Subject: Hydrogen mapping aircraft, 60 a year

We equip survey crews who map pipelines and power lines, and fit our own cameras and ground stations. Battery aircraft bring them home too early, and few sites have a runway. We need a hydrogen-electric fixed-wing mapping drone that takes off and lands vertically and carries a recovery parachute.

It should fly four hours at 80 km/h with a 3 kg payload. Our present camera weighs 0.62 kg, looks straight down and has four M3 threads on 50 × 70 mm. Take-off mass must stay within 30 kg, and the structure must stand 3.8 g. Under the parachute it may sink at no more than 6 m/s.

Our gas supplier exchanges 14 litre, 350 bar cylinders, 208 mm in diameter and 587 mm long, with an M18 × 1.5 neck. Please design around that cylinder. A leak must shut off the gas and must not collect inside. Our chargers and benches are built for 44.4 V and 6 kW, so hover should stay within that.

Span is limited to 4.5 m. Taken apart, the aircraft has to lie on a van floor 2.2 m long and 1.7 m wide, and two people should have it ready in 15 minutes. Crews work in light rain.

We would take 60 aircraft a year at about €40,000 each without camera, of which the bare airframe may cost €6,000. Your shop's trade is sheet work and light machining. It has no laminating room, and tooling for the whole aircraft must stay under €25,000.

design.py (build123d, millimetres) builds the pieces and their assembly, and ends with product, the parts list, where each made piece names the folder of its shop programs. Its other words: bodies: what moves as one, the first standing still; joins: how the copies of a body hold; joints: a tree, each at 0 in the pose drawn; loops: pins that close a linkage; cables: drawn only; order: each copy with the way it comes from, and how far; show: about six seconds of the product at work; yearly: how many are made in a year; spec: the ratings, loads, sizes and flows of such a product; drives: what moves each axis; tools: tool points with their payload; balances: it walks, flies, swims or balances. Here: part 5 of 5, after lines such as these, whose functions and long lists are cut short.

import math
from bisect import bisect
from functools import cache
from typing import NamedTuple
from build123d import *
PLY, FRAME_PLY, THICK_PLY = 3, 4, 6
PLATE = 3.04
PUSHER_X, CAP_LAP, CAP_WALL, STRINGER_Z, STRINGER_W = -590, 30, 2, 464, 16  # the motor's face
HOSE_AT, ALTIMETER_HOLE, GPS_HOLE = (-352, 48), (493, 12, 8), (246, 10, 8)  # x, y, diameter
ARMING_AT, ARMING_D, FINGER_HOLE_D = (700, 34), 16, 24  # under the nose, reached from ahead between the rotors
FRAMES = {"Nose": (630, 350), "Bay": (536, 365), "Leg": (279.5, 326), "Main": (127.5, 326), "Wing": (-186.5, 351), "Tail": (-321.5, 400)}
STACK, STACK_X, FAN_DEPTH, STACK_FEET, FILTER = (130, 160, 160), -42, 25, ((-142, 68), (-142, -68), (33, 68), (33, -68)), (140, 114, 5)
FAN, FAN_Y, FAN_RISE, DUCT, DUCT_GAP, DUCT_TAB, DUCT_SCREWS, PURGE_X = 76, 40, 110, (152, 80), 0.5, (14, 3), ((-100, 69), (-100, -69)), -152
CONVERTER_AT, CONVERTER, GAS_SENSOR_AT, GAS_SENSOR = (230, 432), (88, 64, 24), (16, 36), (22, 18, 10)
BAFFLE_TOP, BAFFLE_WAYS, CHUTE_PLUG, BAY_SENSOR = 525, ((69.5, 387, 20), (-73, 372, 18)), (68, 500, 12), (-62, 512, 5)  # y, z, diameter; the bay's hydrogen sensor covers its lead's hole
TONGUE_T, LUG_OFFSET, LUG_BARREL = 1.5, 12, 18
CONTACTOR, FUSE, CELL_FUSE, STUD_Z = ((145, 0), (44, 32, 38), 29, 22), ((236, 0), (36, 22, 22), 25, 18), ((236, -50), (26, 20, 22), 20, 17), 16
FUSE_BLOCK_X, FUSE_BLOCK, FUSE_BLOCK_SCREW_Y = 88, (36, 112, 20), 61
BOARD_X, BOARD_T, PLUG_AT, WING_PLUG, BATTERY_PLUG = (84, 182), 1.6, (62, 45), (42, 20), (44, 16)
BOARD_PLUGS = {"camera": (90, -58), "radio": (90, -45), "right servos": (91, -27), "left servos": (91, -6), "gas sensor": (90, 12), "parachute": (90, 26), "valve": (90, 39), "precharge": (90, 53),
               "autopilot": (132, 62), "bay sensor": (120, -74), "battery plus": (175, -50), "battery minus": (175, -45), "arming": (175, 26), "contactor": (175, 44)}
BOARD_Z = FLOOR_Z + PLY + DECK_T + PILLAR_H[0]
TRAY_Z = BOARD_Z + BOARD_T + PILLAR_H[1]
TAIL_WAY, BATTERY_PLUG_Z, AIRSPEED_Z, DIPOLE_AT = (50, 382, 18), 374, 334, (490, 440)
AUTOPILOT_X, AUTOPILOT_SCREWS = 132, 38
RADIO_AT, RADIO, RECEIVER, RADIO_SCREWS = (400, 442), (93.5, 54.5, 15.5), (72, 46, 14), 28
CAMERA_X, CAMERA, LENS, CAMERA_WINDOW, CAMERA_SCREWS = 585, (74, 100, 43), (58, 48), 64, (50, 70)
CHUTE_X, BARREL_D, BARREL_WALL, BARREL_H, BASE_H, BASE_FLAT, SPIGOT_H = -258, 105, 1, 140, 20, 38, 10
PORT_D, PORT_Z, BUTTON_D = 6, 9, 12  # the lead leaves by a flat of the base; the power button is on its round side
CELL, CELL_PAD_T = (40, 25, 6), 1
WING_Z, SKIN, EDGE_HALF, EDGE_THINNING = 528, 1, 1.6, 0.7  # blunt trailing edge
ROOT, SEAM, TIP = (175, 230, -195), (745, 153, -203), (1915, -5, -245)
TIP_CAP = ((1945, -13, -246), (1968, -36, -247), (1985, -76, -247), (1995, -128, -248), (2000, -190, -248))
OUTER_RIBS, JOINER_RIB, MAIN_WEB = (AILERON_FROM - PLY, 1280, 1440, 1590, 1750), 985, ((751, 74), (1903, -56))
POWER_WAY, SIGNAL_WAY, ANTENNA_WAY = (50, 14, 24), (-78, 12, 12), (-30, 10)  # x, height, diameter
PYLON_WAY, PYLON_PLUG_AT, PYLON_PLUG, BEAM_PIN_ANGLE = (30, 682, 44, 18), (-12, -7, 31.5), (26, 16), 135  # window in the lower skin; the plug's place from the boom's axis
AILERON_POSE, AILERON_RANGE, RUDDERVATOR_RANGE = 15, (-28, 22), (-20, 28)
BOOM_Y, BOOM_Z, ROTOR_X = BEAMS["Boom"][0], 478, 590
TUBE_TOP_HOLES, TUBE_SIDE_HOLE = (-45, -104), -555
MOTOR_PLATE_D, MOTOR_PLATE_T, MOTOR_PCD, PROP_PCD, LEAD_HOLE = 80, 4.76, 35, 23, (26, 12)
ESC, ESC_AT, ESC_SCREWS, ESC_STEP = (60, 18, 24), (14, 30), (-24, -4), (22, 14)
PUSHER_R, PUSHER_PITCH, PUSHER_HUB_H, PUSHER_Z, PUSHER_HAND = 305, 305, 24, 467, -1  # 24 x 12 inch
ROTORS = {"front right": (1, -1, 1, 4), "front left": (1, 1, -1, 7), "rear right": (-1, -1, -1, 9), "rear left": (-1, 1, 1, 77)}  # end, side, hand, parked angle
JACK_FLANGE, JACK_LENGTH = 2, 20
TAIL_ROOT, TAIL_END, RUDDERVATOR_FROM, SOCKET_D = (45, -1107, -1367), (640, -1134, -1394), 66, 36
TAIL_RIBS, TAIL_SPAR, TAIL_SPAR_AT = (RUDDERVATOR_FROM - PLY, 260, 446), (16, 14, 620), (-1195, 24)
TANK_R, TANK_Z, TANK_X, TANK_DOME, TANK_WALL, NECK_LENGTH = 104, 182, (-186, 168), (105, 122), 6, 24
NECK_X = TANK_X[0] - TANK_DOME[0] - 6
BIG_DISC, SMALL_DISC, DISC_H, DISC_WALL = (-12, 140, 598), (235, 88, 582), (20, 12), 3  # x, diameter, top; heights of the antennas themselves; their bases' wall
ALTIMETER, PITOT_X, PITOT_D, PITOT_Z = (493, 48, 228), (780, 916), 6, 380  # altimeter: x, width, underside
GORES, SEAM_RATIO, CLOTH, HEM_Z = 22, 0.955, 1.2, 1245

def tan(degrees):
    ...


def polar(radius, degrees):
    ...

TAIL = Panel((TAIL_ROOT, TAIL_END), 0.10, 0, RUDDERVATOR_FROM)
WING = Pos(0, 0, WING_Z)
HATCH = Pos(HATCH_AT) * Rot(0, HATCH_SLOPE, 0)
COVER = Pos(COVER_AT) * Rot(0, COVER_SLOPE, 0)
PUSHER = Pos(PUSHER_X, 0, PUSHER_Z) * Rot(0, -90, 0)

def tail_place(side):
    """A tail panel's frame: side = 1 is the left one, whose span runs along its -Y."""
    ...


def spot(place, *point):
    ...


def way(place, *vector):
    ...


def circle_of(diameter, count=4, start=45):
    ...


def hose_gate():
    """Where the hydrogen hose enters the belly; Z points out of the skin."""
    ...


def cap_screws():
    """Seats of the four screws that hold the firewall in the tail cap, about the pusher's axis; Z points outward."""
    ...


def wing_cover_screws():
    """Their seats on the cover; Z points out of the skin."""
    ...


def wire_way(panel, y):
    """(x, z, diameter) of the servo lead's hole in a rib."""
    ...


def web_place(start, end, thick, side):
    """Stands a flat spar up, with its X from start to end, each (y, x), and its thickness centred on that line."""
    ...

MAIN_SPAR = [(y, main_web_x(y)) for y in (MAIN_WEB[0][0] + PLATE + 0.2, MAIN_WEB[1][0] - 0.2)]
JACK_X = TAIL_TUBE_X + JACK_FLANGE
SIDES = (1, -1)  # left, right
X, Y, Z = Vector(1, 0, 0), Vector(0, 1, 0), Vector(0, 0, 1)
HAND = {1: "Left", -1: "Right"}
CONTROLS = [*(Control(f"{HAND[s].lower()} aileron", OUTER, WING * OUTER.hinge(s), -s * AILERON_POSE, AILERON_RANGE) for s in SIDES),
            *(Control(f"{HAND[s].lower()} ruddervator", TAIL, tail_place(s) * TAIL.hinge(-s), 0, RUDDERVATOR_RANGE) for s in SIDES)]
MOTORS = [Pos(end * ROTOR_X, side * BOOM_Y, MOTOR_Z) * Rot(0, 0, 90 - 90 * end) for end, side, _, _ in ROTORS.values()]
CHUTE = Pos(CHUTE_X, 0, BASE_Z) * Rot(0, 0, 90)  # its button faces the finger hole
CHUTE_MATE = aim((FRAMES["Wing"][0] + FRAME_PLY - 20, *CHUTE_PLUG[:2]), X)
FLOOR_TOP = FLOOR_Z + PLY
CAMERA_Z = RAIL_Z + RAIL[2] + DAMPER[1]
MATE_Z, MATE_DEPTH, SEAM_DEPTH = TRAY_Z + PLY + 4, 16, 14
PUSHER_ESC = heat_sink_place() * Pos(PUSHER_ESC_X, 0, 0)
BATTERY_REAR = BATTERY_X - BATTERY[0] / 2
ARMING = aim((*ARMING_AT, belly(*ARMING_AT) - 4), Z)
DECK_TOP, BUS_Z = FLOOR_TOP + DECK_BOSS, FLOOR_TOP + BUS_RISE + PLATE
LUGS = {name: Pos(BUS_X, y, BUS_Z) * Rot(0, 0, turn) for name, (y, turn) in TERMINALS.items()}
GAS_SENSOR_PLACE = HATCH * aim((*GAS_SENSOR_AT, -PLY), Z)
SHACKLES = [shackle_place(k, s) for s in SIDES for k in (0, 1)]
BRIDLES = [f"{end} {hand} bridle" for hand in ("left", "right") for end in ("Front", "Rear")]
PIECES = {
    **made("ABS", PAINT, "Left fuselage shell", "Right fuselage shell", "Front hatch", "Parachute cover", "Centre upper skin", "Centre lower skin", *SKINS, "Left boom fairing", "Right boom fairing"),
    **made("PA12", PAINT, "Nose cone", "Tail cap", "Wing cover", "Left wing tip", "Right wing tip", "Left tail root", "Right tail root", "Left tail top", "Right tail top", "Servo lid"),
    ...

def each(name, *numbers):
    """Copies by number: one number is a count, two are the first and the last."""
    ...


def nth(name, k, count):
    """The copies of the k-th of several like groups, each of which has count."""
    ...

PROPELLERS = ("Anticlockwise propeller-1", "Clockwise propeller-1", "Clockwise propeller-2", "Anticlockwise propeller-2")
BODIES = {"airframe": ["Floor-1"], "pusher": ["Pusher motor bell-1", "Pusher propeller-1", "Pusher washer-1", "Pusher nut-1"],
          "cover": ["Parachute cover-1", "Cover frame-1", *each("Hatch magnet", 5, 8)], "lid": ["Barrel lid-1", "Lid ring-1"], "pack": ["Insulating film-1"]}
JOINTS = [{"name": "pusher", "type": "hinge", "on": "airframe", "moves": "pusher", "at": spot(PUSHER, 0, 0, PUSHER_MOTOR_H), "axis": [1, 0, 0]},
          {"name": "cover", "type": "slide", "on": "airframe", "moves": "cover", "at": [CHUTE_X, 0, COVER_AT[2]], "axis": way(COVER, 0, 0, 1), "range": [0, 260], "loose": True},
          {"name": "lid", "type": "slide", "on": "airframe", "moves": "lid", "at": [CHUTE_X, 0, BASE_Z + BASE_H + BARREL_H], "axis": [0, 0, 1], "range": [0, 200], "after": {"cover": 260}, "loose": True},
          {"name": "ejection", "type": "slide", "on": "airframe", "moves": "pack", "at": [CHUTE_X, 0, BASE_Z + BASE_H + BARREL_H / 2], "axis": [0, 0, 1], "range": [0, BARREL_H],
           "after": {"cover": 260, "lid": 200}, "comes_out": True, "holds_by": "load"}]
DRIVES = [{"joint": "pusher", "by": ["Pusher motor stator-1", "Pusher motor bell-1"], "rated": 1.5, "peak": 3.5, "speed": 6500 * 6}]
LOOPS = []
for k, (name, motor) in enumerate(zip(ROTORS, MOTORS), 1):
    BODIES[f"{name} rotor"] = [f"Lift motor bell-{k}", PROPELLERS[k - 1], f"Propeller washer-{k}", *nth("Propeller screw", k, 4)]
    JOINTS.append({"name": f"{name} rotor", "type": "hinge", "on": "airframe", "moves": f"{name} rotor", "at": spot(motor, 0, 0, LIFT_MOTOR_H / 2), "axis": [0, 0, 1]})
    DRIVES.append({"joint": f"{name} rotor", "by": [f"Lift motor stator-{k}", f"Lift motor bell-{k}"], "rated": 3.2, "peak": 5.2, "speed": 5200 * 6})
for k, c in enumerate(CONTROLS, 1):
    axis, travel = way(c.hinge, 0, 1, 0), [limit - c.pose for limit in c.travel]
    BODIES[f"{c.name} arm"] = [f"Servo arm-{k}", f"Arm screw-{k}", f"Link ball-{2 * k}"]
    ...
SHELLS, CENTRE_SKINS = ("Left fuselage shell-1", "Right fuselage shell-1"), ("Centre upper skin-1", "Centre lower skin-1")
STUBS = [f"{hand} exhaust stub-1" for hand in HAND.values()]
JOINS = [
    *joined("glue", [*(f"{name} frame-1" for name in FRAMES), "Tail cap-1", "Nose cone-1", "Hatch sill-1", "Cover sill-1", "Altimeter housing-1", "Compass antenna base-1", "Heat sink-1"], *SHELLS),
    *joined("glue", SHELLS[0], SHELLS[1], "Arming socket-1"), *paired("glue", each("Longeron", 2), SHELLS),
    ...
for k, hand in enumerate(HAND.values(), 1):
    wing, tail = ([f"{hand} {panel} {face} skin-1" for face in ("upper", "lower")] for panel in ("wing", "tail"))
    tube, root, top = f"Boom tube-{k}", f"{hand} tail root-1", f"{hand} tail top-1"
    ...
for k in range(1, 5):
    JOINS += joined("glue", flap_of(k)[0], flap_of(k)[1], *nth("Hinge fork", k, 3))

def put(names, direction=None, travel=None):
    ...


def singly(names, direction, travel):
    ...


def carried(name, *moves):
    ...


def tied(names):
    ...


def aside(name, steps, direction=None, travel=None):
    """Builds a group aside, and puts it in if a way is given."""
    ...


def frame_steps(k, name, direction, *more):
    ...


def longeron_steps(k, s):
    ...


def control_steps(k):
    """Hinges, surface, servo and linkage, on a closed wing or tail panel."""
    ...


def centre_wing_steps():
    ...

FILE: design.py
def boom_steps(k):
    steps = [put(f"Boom tube-{k}"), *singly([f"Boom hanger-{2 * k - 1}", f"Boom former-{2 * k - 1}", f"Motor seat-{3 - k}"], X, 500),
             *singly([f"Boom hanger-{2 * k}", f"Boom former-{2 * k}", f"Motor seat-{5 - k}"], -X, 560), put(nth("Locating pin", k + 1, 4), Y, 15), put(f"Tail bush-{k}", -X, 70),
             *aside(f"sleeve {k}", [put(f"Tail sleeve-{k}"), put(f"Locating pin-{12 + k}", Y, 15), put(f"Boom socket-{k}", -X, 195)], -X, 80), *singly([f"Plug saddle-{k}", f"Pylon socket-{k}"], Z, 20),
             put(each("Grommet", 3 * k - 2, 3 * k - 1), Z, 15), put(f"Grommet-{3 * k}", -Y, 15), put(f"Left boom fairing-{k}", Y, 70), put(f"Right boom fairing-{k}", -Y, 70)]
    for n, inward in ((3 - k, -X), (5 - k, X)):
        steps += [*aside(f"lift drive {n}", [put(f"Motor plate-{n}"), put(f"Speed controller-{n}", -Z, 15), put(nth("Controller screw", n, 2), Z, 15),
                                             put([f"Lift motor stator-{n}", f"Lift motor bell-{n}"], Z, 15), put(nth("Motor screw", n, 4), -Z, 40)]),
                  carried(f"@lift drive {n}", Z * 14, inward * 8, Z * 40), put(nth("Seat screw", n, 4), Z, 50)]
    return [*steps, *singly([f"Fairing collar-{k}", f"Tail clamp-{k}"], -X, 110), carried(f"Pylon plug-{k}", X * 10, Y * PYLON_PLUG_AT[1] * (2 * k - 3), Z * 50)]  # on the slack of the wing's loom


def outer_wing_steps(k, s):
    hand = HAND[s]
    return [put(f"Root rib-{k}"), put([f"Latch pin-{k}", f"Root yoke-{k}"], s * Y, 45), put(f"Main spar-{k}", way(web_place(*MAIN_SPAR, PLATE, s), 1, 0, 0), 15),
            *singly([f"Joiner yoke-{k}", f"Joiner rib-{k}"], -X, 30), put([f"Wing joiner-{k}", f"Anti-twist pin-{k}", f"Seam plug-{k}"], -s * Y, 270),
            put([f"Nose rib {r}-{k}" for r in "ABCDEF"], X, 20), put(f"Nose stringer-{k}", X, 20), *singly([f"Wing rib {r}-{k}" for r in "ABCDE"], Z, 50), put(f"Aileron spar-{k}", Z, 50), put(f"Servo frame-{k}", Z, 50),
            put(f"{hand} wing tip-1", s * Y, 25), put(f"{hand} wing lower skin-1", -Z, 60), put(f"{hand} wing upper skin-1", Z, 60), *control_steps(k)]


def tail_half_steps(k, s):
    hand, span, up = HAND[s], way(tail_place(s), 0, -s, 0), Vector(way(tail_place(s), 0, 0, 1))
    return [put(f"{hand} tail root-1"), put(f"Tail spar-{k}", span, 50), *singly([f"Tail rib A-{k}", f"Tail rib B-{k}", f"Servo frame-{k + 2}", f"Tail rib C-{k}"], span, 600),
            put(f"{hand} tail top-1", span, 30), put(f"Ruddervator spar-{k}", up, 40), put(f"{hand} tail lower skin-1", -up, 40), put(f"{hand} tail upper skin-1", up, 40),
            put(f"Tail tube-{k}", X, 160), put(f"Tail plug-{k}", X, 30), *control_steps(k + 2)]


HATCH_UP, COVER_UP = Vector(way(HATCH, 0, 0, 1)), Vector(way(COVER, 0, 0, 1))
ORDER = [
    put("Floor-1"), put(each("T-nut", 8) + each("T-nut", 15, 18), -Z, 10), put(["Main fuse-1", "Fuel cell fuse-1"], Z, 20), put(each("Fuse screw", 4), Z, 40),
    put("Leg frame-1", -Z, 260), *frame_steps(1, "Main", -Z), put(each("Leg rail", 2), X, 175), *frame_steps(2, "Wing", -X, put(["Parachute socket-1", "Hydrogen sensor-2"], -X, 15)), put("Bay frame-1", X, 20),
    *longeron_steps(1, 1), *longeron_steps(2, -1), *aside("nose frame", [put("Nose frame-1"), put("Airspeed sensor-1", X, 15)], -Z, 220),
    *aside("parachute floor", [put("Parachute floor-1"), put(each("T-nut", 9, 12), -Z, 10), put(each("Leg rail", 3, 4), -Z, 20)], -X, 40),
    put("Tail frame-1", -X, 40),
    put(STUBS[0], Y, 80), put(STUBS[1], -Y, 80), put("Tail stringer-1", Y, 40),
    *aside("hatch sill", [put("Hatch sill-1"), put([*each("T-nut", 13, 14), "Hydrogen sensor-1"], -HATCH_UP, 10), put(each("Sill magnet", 4), HATCH_UP, 10), put("Hatch gasket-1", HATCH_UP, 10)], HATCH_UP, 60),
    put(SHELLS[0], Y, 200), *aside("cover sill", [put("Cover sill-1"), put(each("Sill magnet", 5, 8), COVER_UP, 10)], -Y, 280), put("Tail cap-1", -Y, 120), put("Tail stringer-2", -Y, 40),
    *aside("pusher controller", [put("Heat sink-1"), put("Speed controller-5", way(PUSHER_ESC, 0, 0, -1), 15), put(each("Pusher controller screw", 2), way(PUSHER_ESC, 0, 0, 1), 30)], -Y, 80),
    *aside("nose", [put("Nose cone-1"), put("Pitot tube-1", X, 60)], -Y, 100), put(SHELLS[1], -Y, 200), put("Arming socket-1", -Z, 30), put("Grommet-7", way(hose_gate(), 0, 0, 1), 20),
    *aside("pusher motor", [put("Firewall-1"), put(["Pusher motor stator-1", "Pusher motor bell-1"], -X, 15), put(each("Firewall screw", 4), X, 20)], -X, 30),
    *(put(name, way(PUSHER * seat, 0, 0, 1), 20) for name, seat in zip(each("Cap screw", 4), cap_screws())),
    put(each("Belly spacer", 8) + each("Front leg spacer", 4), -Z, 45), put(["Front leg bow-1", "Rear leg bow-1"], -Z, 60), put(each("Front leg bolt", 4) + each("Belly bolt", 5, 8), -Z, 50),
    *(step for k in (1, 2) for step in aside(f"cradle {k}", [put(f"Cradle-{k}"), put(f"Cradle pad-{k}", -Z, 40)], -Z, 60)), put(each("Belly bolt", 4), -Z, 60),
    *aside("cylinder", [put("Hydrogen cylinder-1"), put("Regulator-1", -X, 25)], -Z, 300), tied(each("Cylinder band", 2)),
    *(step for k, s in enumerate(SIDES * 2, 1) for step in (carried(f"Band bolt-{k}", X * 42, Y * s * 150), carried(f"Band nut-{k}", -X * 12, Y * s * 150))),
    *singly(["Altimeter housing-1", "Laser altimeter-1"], -Z, 35), put(each("Altimeter screw", 2), -Z, 15),
    *aside("fuel cell", [put("Fuel cell-1"), put("Intake filter-1", X, 10)], Z, 260), put(each("Fuel cell screw", 4), Z, 260), put("Fan duct-1", Z, 180), put(each("Duct screw", 2), Z, 100),
    *aside("power deck", [put("Power deck-1"), put(each("Terminal nut", 5), Z, 10), put(["Bus bar-1", "Contactor-1", "Fuse block-1"], Z, 25), put(each("Deck screw", 6), Z, 50),
                          put(each("Straight lug", 2) + each("Angled lug", 3), Z, 10), put(each("Terminal screw", 5), Z, 30)], Z, 260),
    put(each("Lower pillar", 4), Z, 260), put("Power board-1", Z, 200), put(each("Upper pillar", 4), Z, 200),
    *aside("avionics", [put("Avionics tray-1"), put(["Autopilot-1", *each("Wing socket", 2)], Z, 25), put(each("Autopilot screw", 2), -Z, 20)], Z, 180), put(each("Tray screw", 4), Z, 160),
    put(each("Damper", 4), Z, 180),
    *aside("camera", [put("Camera plate-1"), put("Mapping camera-1", -Z, 15), put(each("Camera screw", 4), Z, 15)], Z, 270), put(each("Damper screw", 4), Z, 170),
    *singly(each("Lift battery", 2), Z, 250), tied(each("Battery strap", 2)), *(carried(name, -X * 9, Z * 40, X * 70, Z * 170) for name in each("Battery plug", 2)),
    *aside("centre wing", centre_wing_steps()), carried("@centre wing", (-52, 0, 14), Z * 100), put(each("Front wing bolt", 2) + each("Rear wing bolt", 2), Z, 80),
    put(each("Wing plug", 2), Z, 160),
    *aside("wing cover", [put("Wing cover-1"), *singly(["Survey antenna base-1", "Survey antenna-1"], Z, 30), put(each("Antenna screw", 2), -Z, 40)], Z, 30),
    *(put(name, way(seat, 0, 0, 1), 20) for name, seat in zip(each("Wing cover screw", 4), wing_cover_screws())),
    *aside("compass antenna", [put("Compass antenna base-1"), put("Compass antenna-1", Z, 10), put(each("Antenna screw", 3, 4), -Z, 30)], Z, 30),
    *aside("left boom", boom_steps(1), -Z, 80), *aside("right boom", boom_steps(2), -Z, 80), put(each("Bridle lug", 4), Z, 30), put(each("Front boom bolt", 2) + each("Rear boom bolt", 2), Z, 70),
    *aside("left wing", outer_wing_steps(1, 1), Y, 260), *aside("right wing", outer_wing_steps(2, -1), -Y, 260), put(each("Latch screw", 2), Z, 30),
    *aside("tail", [*tail_half_steps(1, 1), put("Tail joiner-1", -Y, 60), *aside("right tail half", tail_half_steps(2, -1), -Y, 60), put("Tail screw-1", Z, 25)], -X, 175), put(each("Clamp screw", 2), -Y, 30),
    carried("Parachute plug-1", -X * 40, -Y * CHUTE_PLUG[0], Z * 80),  # with the unit held above its bay, on the slack of its lead
    *aside("parachute unit", [put("Parachute base-1"), put("Gas generator-1", Z, 20), put("Trigger board-1", -Z, 25), put("Power button-1", Y, 20),
                              *aside("base cover", [put("Base cover-1"), *singly(["Cell pad-1", "Trigger cell-1"], Z, 10)], -Z, 15), put(each("Base cover screw", 4), -Z, 15),
                              put("Parachute bracket-1", -Z, 10), put(each("Ear screw", 4), -Z, 15), put("Barrel-1", Z, 20),
                              *(put(name, way(CHUTE, *p, 0), 20) for name, p in zip(each("Barrel screw", 4), circle_of(2))), put("Insulating film-1", Z, 140),
                              *aside("barrel lid", [put("Barrel lid-1"), put("Lid ring-1", -Z, 10)], Z, 15)], Z, 220),
    put(each("Bracket screw", 4), Z, 220),
    *aside("cover", [put("Parachute cover-1"), put("Cover frame-1", -COVER_UP, 15), put(each("Hatch magnet", 5, 8), -COVER_UP, 15)], COVER_UP, 50),
    *aside("hatch", [put("Hatch frame-1"), put(each("Hatch magnet", 4), -HATCH_UP, 10), put(each("Latch post", 2), HATCH_UP, 10), put("Front hatch-1", HATCH_UP, 50)], HATCH_UP, 60), put(each("Hatch screw", 2), HATCH_UP, 50),
    put(PROPELLERS, Z, 20), put(each("Propeller washer", 4), Z, 15), put(each("Propeller screw", 16), Z, 30), *singly(["Pusher propeller-1", "Pusher washer-1", "Pusher nut-1"], -X, 50),
    *(step for k, place in enumerate(SHACKLES, 1) for step in (put(f"Shackle-{k}", way(place, 1, 0, 0), 30), put(f"Shackle pin-{k}", way(place, 0, 0, 1), 30))),
    *aside("canopy", [put("Collector ring-1"), tied(each("Suspension line", GORES // 2)), tied(["Canopy-1"])], Z, 50), tied(f"{name}-1" for name in BRIDLES), put("Arming plug-1", -Z, 20),
]


# ---------------------------------------------------------------- Cables

def loom(cores, across, *points):
    """Cores (diameter, colour, a, b) side by side along straight runs from point to point, each bent at the corners to a little over three diameters.
    On the first run a core lies a along across and b along across x run."""
    points = [Vector(p) for p in points]
    ways = [(b - a).normalized() for a, b in zip(points, points[1:])]
    across = (across - ways[0] * across.dot(ways[0])).normalized()
    offsets = [[across * a + across.cross(ways[0]) * b for _, _, a, b in cores]]
    for before, after in zip(ways, ways[1:]):
        offsets.append([v - (before + after) * v.dot(after) / (1 + before.dot(after)) for v in offsets[-1]])
    stations = [(points[0], 0)]
    for k, (corner, before, after) in enumerate(zip(points[1:], ways, ways[1:])):
        inward = (after - before * before.dot(after)).normalized()
        lead = max(3.3 * core[0] + v.dot(inward) for core, v in zip(cores, offsets[k])) * tan(before.get_angle(after) / 2)
        stations += [(corner - before * lead, k), (corner + after * lead, k + 1)]
    stations.append((points[-1], len(ways) - 1))
    return [{"d": d, "finish": f"{colour} rubber", "through": [["airframe", list(p + offsets[k][n]), list(ways[k])] for p, k in stations]} for n, (d, colour, _, _) in enumerate(cores)]


def cable(d, colour, *points):
    return loom([(d, colour, 0, 0)], Vector(1, 2, 3), *points)[0]


MAIN_D, CORE_D, CORE_Y = 8, 5.3, 2.7  # 4 AWG; 10 AWG, and half the distance of a pair
PAIR = [(CORE_D, "red", CORE_Y, 0), (CORE_D, "black", -CORE_Y, 0)]
THROTTLE = (2.5, "white", 0, -3)
BOARD_TOP, PLUG_TOP, SOCKET_FOOT, PILOT_Z, LOOM_Z = BOARD_Z + BOARD_T, MATE_Z + MATE_DEPTH, MATE_Z - MATE_DEPTH, TRAY_Z + PLY + 7, BOARD_Z + 20
FUSE_Z, CONTACTOR_Z, BLOCK_Z, BLOCK_X = FLOOR_TOP + STUD_Z, DECK_TOP + STUD_Z, DECK_TOP + FUSE_BLOCK[2], FUSE_BLOCK_X - 12
PACK_X, PILOT_REAR, PILOT_FRONT, STACK_FRONT, STACK_REAR = BATTERY_REAR - 14, AUTOPILOT_X - 47, AUTOPILOT_X + 47, STACK_X + STACK[0] / 2, STACK_X - STACK[0] / 2
CONVERTER_REAR, CONVERTER_FOOT = CONVERTER_AT[0] - CONVERTER[0] / 2, CONVERTER_AT[1] - CONVERTER[1] / 2


def from_board(name, z=LOOM_Z):
    return (*BOARD_PLUGS[name], BOARD_TOP), (*BOARD_PLUGS[name], z)


def stud(unit, end, z):
    """The outer side of a case's front (end = 1) or rear stud."""
    (x, y), _, reach, _ = unit
    return x + end * (reach + 4), y, z


def lug_mouth(name, y=None):
    """Of a straight lug, or with y, of one of an angled lug's two cores."""
    return spot(LUGS[name], LUG_OFFSET + LUG_BARREL - 8, 0, 5.2) if y is None else spot(LUGS[name], LUG_OFFSET, y, LUG_BARREL)


def servo_lead(c, place, side, start, ribs):
    holes = [spot(place, wire_way(c.panel, y)[0], side * y, wire_way(c.panel, y)[1]) for y in ribs]
    return cable(3, "black", *start, *holes, *(spot(c.servo, *p) for p in ((44, -15 - side * 45, 4.5), (44, -30, 4.5), (63, -30, 4.5))))


def boom_cables(s):
    """From the pylon socket into the tube, and along it to the two lift controllers and the tail."""
    at = lambda x, y, z: (x, s * BOOM_Y + y, BOOM_Z + z)
    (front, rear), x, out = TUBE_TOP_HOLES, PYLON_PLUG_AT[0] - SEAM_DEPTH, TUBE_SIDE_HOLE
    cores, aft = [*PAIR, THROTTLE], -ROTOR_X + ESC[0] / 2 - ESC_AT[0]
    return [*loom(cores, Y, at(x, 0, 32), at(front - 2, 0, 32), at(front - 2, 0, -8), at(440, 0, -8), at(530, -6, 4), at(ROTOR_X, -6, 9), at(ROTOR_X, ESC_AT[1] - ESC[1] / 2, 9)),
            *loom(cores, Z, at(x, -12 * s, 32), at(front - 4, -12 * s, 32), at(rear - 1, 0, 37), at(rear - 1, 0, -7), at(-400, 8, 0), at(out + 1.5, 8, 0), at(out + 1.5, -ESC_AT[1] - 1, 0), at(aft, -ESC_AT[1] - 1, 4)),
            cable(3, "black", at(x, -3.5 - 12 * s, 32), at(front - 4, -3.5 - 12 * s, 32), at(rear - 1, -3.5, 37), at(rear - 1, -3.5, -7), at(-400, -4, -11), at(-590, 0, -10), at(-690, 0, 0), at(JACK_X + JACK_LENGTH, 0, 0))]


def wing_cables(k, s):
    (x, y), z, way_x = (PLUG_AT[0], s * PLUG_AT[1]), WING_Z + POWER_WAY[1], POWER_WAY[0]
    signal, down, low = (SIGNAL_WAY[0], WING_Z + SIGNAL_WAY[1]), s * PYLON_WAY[1], BOOM_Z + PYLON_PLUG_AT[2] - 2.5
    feeds = [(CORE_D, colour, a, b) for _, colour, a, _ in PAIR for b in (CORE_Y, -CORE_Y)] + [(4, "white", 0, -6.5)]
    lugs = [lug_mouth(f"{HAND[s].lower()} wing", a) for _, _, a, _ in PAIR]
    return [*(cable(CORE_D, "red", (BLOCK_X, y + a, BLOCK_Z), (BLOCK_X, y + a, SOCKET_FOOT)) for _, _, a, _ in PAIR), *(cable(CORE_D, "black", p, (*p[:2], SOCKET_FOOT)) for p in lugs),
            cable(3, "red", *from_board(f"{HAND[s].lower()} servos", LOOM_Z - 5), (x + 5, s * 22, LOOM_Z - 5), (x + 5, y, LOOM_Z - 5), (x + 5, y, SOCKET_FOOT)),
            cable(2.5, "white", (PILOT_REAR, s * 10, PILOT_Z), (x - 2, s * 10, PILOT_Z), (x - 2, s * 10, LOOM_Z - 8), (x - 2, y, LOOM_Z - 8), (x - 2, y, SOCKET_FOOT)),
            *loom(feeds, Y, (PYLON_PLUG_AT[0] + SEAM_DEPTH, down, low), (way_x + low - z, down, low), (way_x, down, z), (way_x, y, z), (140, s * 54, 514), (140, s * 62, 470), (x, y, 470), (x, y, PLUG_TOP)),
            *boom_cables(s),
            cable(3, "black", (x - 16, y, PLUG_TOP), (x - 16, y, 500), (signal[0], y, 500), (signal[0], y, signal[1]), (signal[0], s * (SEAM[0] - SEAM_DEPTH), signal[1])),
            servo_lead(CONTROLS[k], WING, s, [(signal[0], s * (SEAM[0] + SEAM_DEPTH + run), signal[1]) for run in (0, 40)], [JOINER_RIB + THICK_PLY, *(rib + PLY for rib in OUTER_RIBS[:3])]),
            servo_lead(CONTROLS[k + 2], tail_place(s), -s, [(x, s * BOOM_Y, BOOM_Z) for x in (JACK_X - 15, wire_way(TAIL, TAIL_ROOT[0])[0])], [rib + PLY for rib in TAIL_RIBS[:2]])]


def through_gate(dy):
    return [Vector(spot(hose_gate(), 0, 0, z)) + Y * dy for z in (35, -14)]


def to_pusher(z):
    return (-40, -90, z), (STACK_REAR - 10, -90, z), (-185, -72, z), (-270, -66, z + 10), (-305, -TAIL_WAY[0], z + 10), (-330, -TAIL_WAY[0], z + 10), (-366, -40, z - 10), (-366, -ESC[1] / 2, z - 10)


CABLES = [
    # The main leads run side by side, and the series link lies over their fork, so that little of their field reaches the compass
    cable(MAIN_D, "red", (PACK_X, -26, BATTERY_PLUG_Z), (317, -26, BATTERY_PLUG_Z), (280, 0, FUSE_Z), stud(FUSE, 1, FUSE_Z)),
    cable(MAIN_D, "red", stud(FUSE, -1, FUSE_Z), stud(CONTACTOR, 1, CONTACTOR_Z)),
    cable(MAIN_D, "red", stud(CONTACTOR, -1, CONTACTOR_Z), (FUSE_BLOCK_X + FUSE_BLOCK[0] / 2, 0, CONTACTOR_Z)),
    cable(MAIN_D, "black", (PACK_X, 26, BATTERY_PLUG_Z), (317, 26, BATTERY_PLUG_Z), (270, *lug_mouth("battery")[1:]), lug_mouth("battery")),
    cable(MAIN_D, "red", (PACK_X, -50, BATTERY_PLUG_Z), (294, -50, BATTERY_PLUG_Z), (294, 0, 392), (294, 50, BATTERY_PLUG_Z), (PACK_X, 50, BATTERY_PLUG_Z)),
    *(cable(4.5, colour, (STACK_FRONT, -74, z), (CONVERTER_REAR, -80, z)) for colour, z in (("red", 440), ("black", 445))),
    cable(4.5, "red", (200, -86, CONVERTER_FOOT), (200, -86, FUSE_Z), stud(CELL_FUSE, -1, FUSE_Z)),
    cable(4.5, "black", (192, -80, CONVERTER_FOOT), (192, -80, 374), (150, -30, 374), (100, *lug_mouth("converter")[1:]), lug_mouth("converter")),
    cable(4.5, "red", (CELL_FUSE[0][0] + CELL_FUSE[2], CELL_FUSE[0][1] + 4, FUSE_Z), (FUSE[0][0] + FUSE[2], -4, FUSE_Z)),
    *wing_cables(0, 1), *wing_cables(1, -1),
    *(cable(6, colour, spot(motor, 25.5, y, -MOTOR_PLATE_T - ESC_STEP[1]), spot(motor, 25.5, y, lift)) for motor in MOTORS for colour, y, lift in (("red", 22.4, 0), ("yellow", 28.5, 1.4), ("black", 34.6, 3.5))),
    *(cable(2, "white", spot(motor, 33, 23, -MOTOR_PLATE_T - ESC_STEP[1]), spot(motor, 33, 23, 2.3)) for motor in MOTORS),
    cable(CORE_D, "red", (BLOCK_X, -FUSE_BLOCK[1] / 2, 350), (BLOCK_X, -90, 350), *to_pusher(366.5)),
    cable(CORE_D, "black", lug_mouth("pusher", CORE_Y), (*lug_mouth("pusher", CORE_Y)[:2], 398), (36, -90, 398), *to_pusher(372)),
    cable(2.5, "white", (PILOT_REAR, -16, PILOT_Z), (66, -16, PILOT_Z), (66, -16, 408), (32, -28, 408), (32, -90, 408), *to_pusher(376.5)),
    *(cable(6, colour, *(spot(PUSHER_ESC, ESC[0] / 2 + run, start, -ESC_STEP[1] - 3) for run in (0, 15)), (-470, y, 400 + (z + 26) / 3), (-540, y, PUSHER_Z + z), (PUSHER_X, y, PUSHER_Z + z))  # slack, to draw the motor out
      for colour, start, (y, z) in zip(("red", "yellow", "black"), (-6, 0, 6), (polar(LEAD_HOLE[0], a) for a in (180, 270, 0)))),
    cable(6, "blue", (NECK_X - 20, 0, TANK_Z + 30), (NECK_X - 20, 0, 240), *through_gate(-1.6), (-338, 42, 380), (-305, 48, 380), (-270, 66, 385), (STACK_REAR, 68, 385)),
    cable(4, "blue", *((x, 0, FLOOR_TOP + STACK[2] + z) for x, z in ((STACK_REAR + 4, 0), (STACK_REAR + 4, 16), (PURGE_X, 16), (PURGE_X, -9)))),
    cable(2.5, "black", (NECK_X - 16, 30, TANK_Z), (NECK_X - 16, 52, TANK_Z), *through_gate(3.4), (-342, 47, 386), (-305, 53, 386), (-270, 72, 392), (-165, 72, 392), (STACK_REAR - 8, 90, 392),
          (60, 90, 398), (84, 60, LOOM_Z), *from_board("valve")[::-1]),
    cable(2.5, "white", (STACK_FRONT, 74, 452), (80, 74, 452), (100, 10, 452), (AUTOPILOT_X - 19, 10, 452)),
    cable(2.5, "white", *from_board("gas sensor", LOOM_Z + 6), (240, 40, LOOM_Z + 6), *(spot(GAS_SENSOR_PLACE, 0, 0, GAS_SENSOR[2] + z) for z in (30, 0))),
    cable(2.5, "white", *from_board("bay sensor"), (45, -88, LOOM_Z + 6), (45, -88, 500), (-60, -68, 500), (-150, *BAY_SENSOR[:2]), (FRAMES["Wing"][0], *BAY_SENSOR[:2])),
    cable(2.5, "red", *from_board("battery plus"), (*CELL_FUSE[0], LOOM_Z), (*CELL_FUSE[0], FLOOR_TOP + CELL_FUSE[1][2])),
    cable(2.5, "black", *from_board("battery minus", LOOM_Z + 4), (80, -3, LOOM_Z + 4), (*lug_mouth("pusher", -CORE_Y)[:2], LOOM_Z + 4), lug_mouth("pusher", -CORE_Y)),
    cable(2.5, "red", *from_board("precharge", LOOM_Z - 8), (73, 53, LOOM_Z - 8), (73, 53, BLOCK_Z)),
    cable(2.5, "white", (*FUSE[0], FLOOR_TOP + FUSE[1][2]), (FUSE[0][0], 7, PILOT_Z - 4), (PILOT_FRONT, 7, PILOT_Z - 4)),
    cable(3, "black", *from_board("contactor"), (197, 44, LOOM_Z), (197, 44, 350), (160, 44, 350), (160, CONTACTOR[1][1] / 2, 350)),
    cable(3, "red", *from_board("arming"), (250, 60, LOOM_Z), (520, 60, 414), (*ARMING_AT, 414), spot(ARMING, 0, 0, -20)),

    cable(3, "black", *from_board("autopilot", PILOT_Z + 5), (AUTOPILOT_X, 22, PILOT_Z + 5)),
    cable(3, "black", *from_board("parachute", LOOM_Z + 4), (83, 64, LOOM_Z + 4), (30, 88, LOOM_Z + 4), (30, 88, CHUTE_PLUG[1]), (-60, *CHUTE_PLUG[:2]), spot(CHUTE_MATE, 0, 0, -20)),
    cable(3, "black", *(spot(CHUTE_MATE, 0, 0, z) for z in (15, 38)), (-240, 82, 440), (-196, 45, 372), *(spot(CHUTE, 0, *p) for p in ((-62, PORT_Z), (-24, PORT_Z), (-12, BASE_H - 6)))),
    *(cable(1.2, colour, *(spot(CHUTE, x, y, z) for x, z in ((BARREL_D / 2 - 14, PORT_Z), (26, PORT_Z), (26, BASE_H - 6)))) for colour, y in (("red", 2), ("black", -2))),
    *(cable(1.2, colour, spot(CHUTE, -15, y, CELL_PAD_T + CELL[2]), spot(CHUTE, -15, y, BASE_H - 6)) for colour, y in (("red", 3), ("black", -3))),
    *(cable(1.2, colour, spot(CHUTE, 0, y, BASE_H - 2), spot(CHUTE, 0, y, BASE_H + 1)) for colour, y in (("red", 1), ("black", -1))),
    cable(4, "black", *from_board("camera", LOOM_Z + 9), (240, -30, LOOM_Z + 9), (CAMERA_X, -10, CAMERA_Z + 18), (CAMERA_X, -10, CAMERA_Z)),
    cable(4, "black", *from_board("radio", LOOM_Z), (260, 10, LOOM_Z), (330, 90, RADIO_AT[1]), (RADIO_AT[0] - RADIO[0] / 2, 90, RADIO_AT[1])),
    cable(3, "black", (PILOT_FRONT, -10, PILOT_Z), (260, -10, PILOT_Z), (340, -91, RADIO_AT[1]), (RADIO_AT[0] - RECEIVER[0] / 2, -91, RADIO_AT[1])),
    cable(2.5, "black", (RADIO_AT[0] + RADIO[0] / 2, 95, RADIO_AT[1]), (DIPOLE_AT[0] - 8, 95, RADIO_AT[1])),
    cable(3, "black", (ANTENNA_WAY[0], 0, BIG_DISC[2] - DISC_H[0]), (ANTENNA_WAY[0], 0, 500), (20, 0, 500), (100, 0, 470), (260, -30, 480), (340, -91, 454), (RADIO_AT[0] - RECEIVER[0] / 2, -91, 454)),
    cable(3, "black", (*GPS_HOLE[:2], SMALL_DISC[2] - DISC_H[1]), (*GPS_HOLE[:2], 452), (AUTOPILOT_X + 19, 10, 452)),
    *(cable(3, "white", (PITOT_X[0], 1.5 * s, PITOT_Z), (720, 1.5 * s, PITOT_Z), (670, 5 * s, AIRSPEED_Z), (FRAMES["Nose"][0] + FRAME_PLY + 12, 5 * s, AIRSPEED_Z)) for s in SIDES),
    cable(2.5, "white", (640, 0, AIRSPEED_Z + 9), (640, 0, 424), (220, 0, PILOT_Z), (PILOT_FRONT, 0, PILOT_Z)),
    cable(2.5, "white", (*ALTIMETER_HOLE[:2], ALTIMETER[2] + 28.5), (*ALTIMETER_HOLE[:2], 314), (310, 91, 314), (310, 91, 380), (250, 16, PILOT_Z), (PILOT_FRONT, 16, PILOT_Z)),
]


def spin(lift, push):
    """Each propeller turns the way of its hand; the pusher's way also draws its nut tight."""
    return {**{f"{name} rotor": lift * rotor[2] for name, rotor in ROTORS.items()}, "pusher": push * PUSHER_HAND}


def steer(roll, left, right):
    """Trailing edges up are positive, from neutral."""
    return {c.name: angle - c.pose for c, angle in zip(CONTROLS, (-roll, roll, left, right))}


product = {
    "name": "Hydrogen VTOL mapping aircraft with recovery parachute",
    "yearly": 60,
    "pieces": PIECES,
    "bodies": BODIES,
    "joins": JOINS,
    "joints": JOINTS,
    "loops": LOOPS,
    "drives": DRIVES,
    "tools": [{"on": "Camera plate-1", "at": [CAMERA_X, 0, CAMERA_Z - CAMERA[2] - LENS[1]], "payload_kg": 3}],
    "balances": True,  # the centre of gravity is 40 behind the rotors' middle, and an eighth of the chord ahead of the neutral point
    # With a thrust coefficient of 0.062, hover takes 3,800 rpm in front and 4,050 behind, 2.7 and 3.1 N m, for a minute or two.
    # 44.4 V bus, 135 A in hover, 290 A for seconds: two 6S packs in series > 300 A plugs > 250 A fuse with current sensor > 350 A contactor > fuse block; return by the minus bar; 4 AWG.
    #   Fuel cell > hybrid converter, 49.8 V and 24 A at most > 40 A fuse > the main fuse's battery stud, 12 AWG. It carries the cruise and charges the packs for the landing.
    #   Fuse block, 70 A a motor > wing plug > pylon plug > each 120 A lift controller, on its own pair of 10 AWG with a throttle lead > three phase leads and the Hall lead.
    #   Fuse block > pusher controller, 10 AWG, with its throttle lead from the autopilot > three phase leads. The controllers brake electrically.
    # Power board, fed from the battery stud through a 7.5 A fuse of its own, so that it outlives the other fuses; seven regulators of 5 A:
    #   5 V: autopilot (and from it receiver, compass antenna, airspeed and current sensors, altimeter), both hydrogen sensors, parachute trigger (with its own cell, button and igniter leads).
    #   7.4 V, one regulator for each servo (3 A stalled), through wing plug and seam plug, or pylon plug and boom socket; their signals come from the autopilot.
    #   12 V: radio and camera, each through its fuse. A second 12 V: the coils of contactor and hydrogen valve.
    # The fuel cell's own controller runs its fans and purge valve, and reports to the autopilot. The blue hoses carry hydrogen and the purge, the white ones pitot and static pressure.
    # Signal cores are drawn as one cable, and the lugs on studs and in-line plugs at servos, motors, controllers and sensors are left off
    # Arming: the plug closes the coils' supply and a 47 ohm thermistor round the contactor, which charges the controllers; the autopilot closes the contactor at 90% of the packs' voltage.
    # Stop circuit: pulling the plug, the pilot's kill command or the parachute trigger drops the contactor, which cuts all five motors, and shuts the hydrogen valve, as either leak sensor does.
    #   After a kill or a firing the thermistor keeps the controllers awake, and they brake the propellers.
    "cables": CABLES,
    "order": ORDER,
    "show": [{"move": steer(-22, 28, 28), "seconds": 0.7}, {"move": steer(22, -20, -20), "seconds": 0.7}, {"move": steer(0, 0, 0), "seconds": 0.4},
             {"move": spin(1440, 0), "seconds": 1.6, "steady": True}, {"move": {**spin(2520, 1080), **steer(0, 12, 12)}, "seconds": 1.3, "steady": True},
             {"move": {**spin(2520, 2520), **steer(AILERON_POSE, -10, 14)}, "seconds": 1.3, "steady": True}],
    "spec": {"grams": 30000, "size": [None, 2 * TIP_CAP[-1][0], None], "volts": 44.4, "watts": 6000,
             "loads": [{"on": "Lift motor bell-3", "newtons": 142, "way": [0, 0, 1]}, {"on": "Camera plate-1", "newtons": 112, "way": [0, 0, -1]},  # peak thrust; payload at 3.8 g
                       {"on": "Parachute base-1", "newtons": 800, "way": [0, 0, -1]}, {"on": "Bridle lug-2", "newtons": 770, "way": [0.1, -0.7, 0.7]}]},  # recoil; opening shock
}
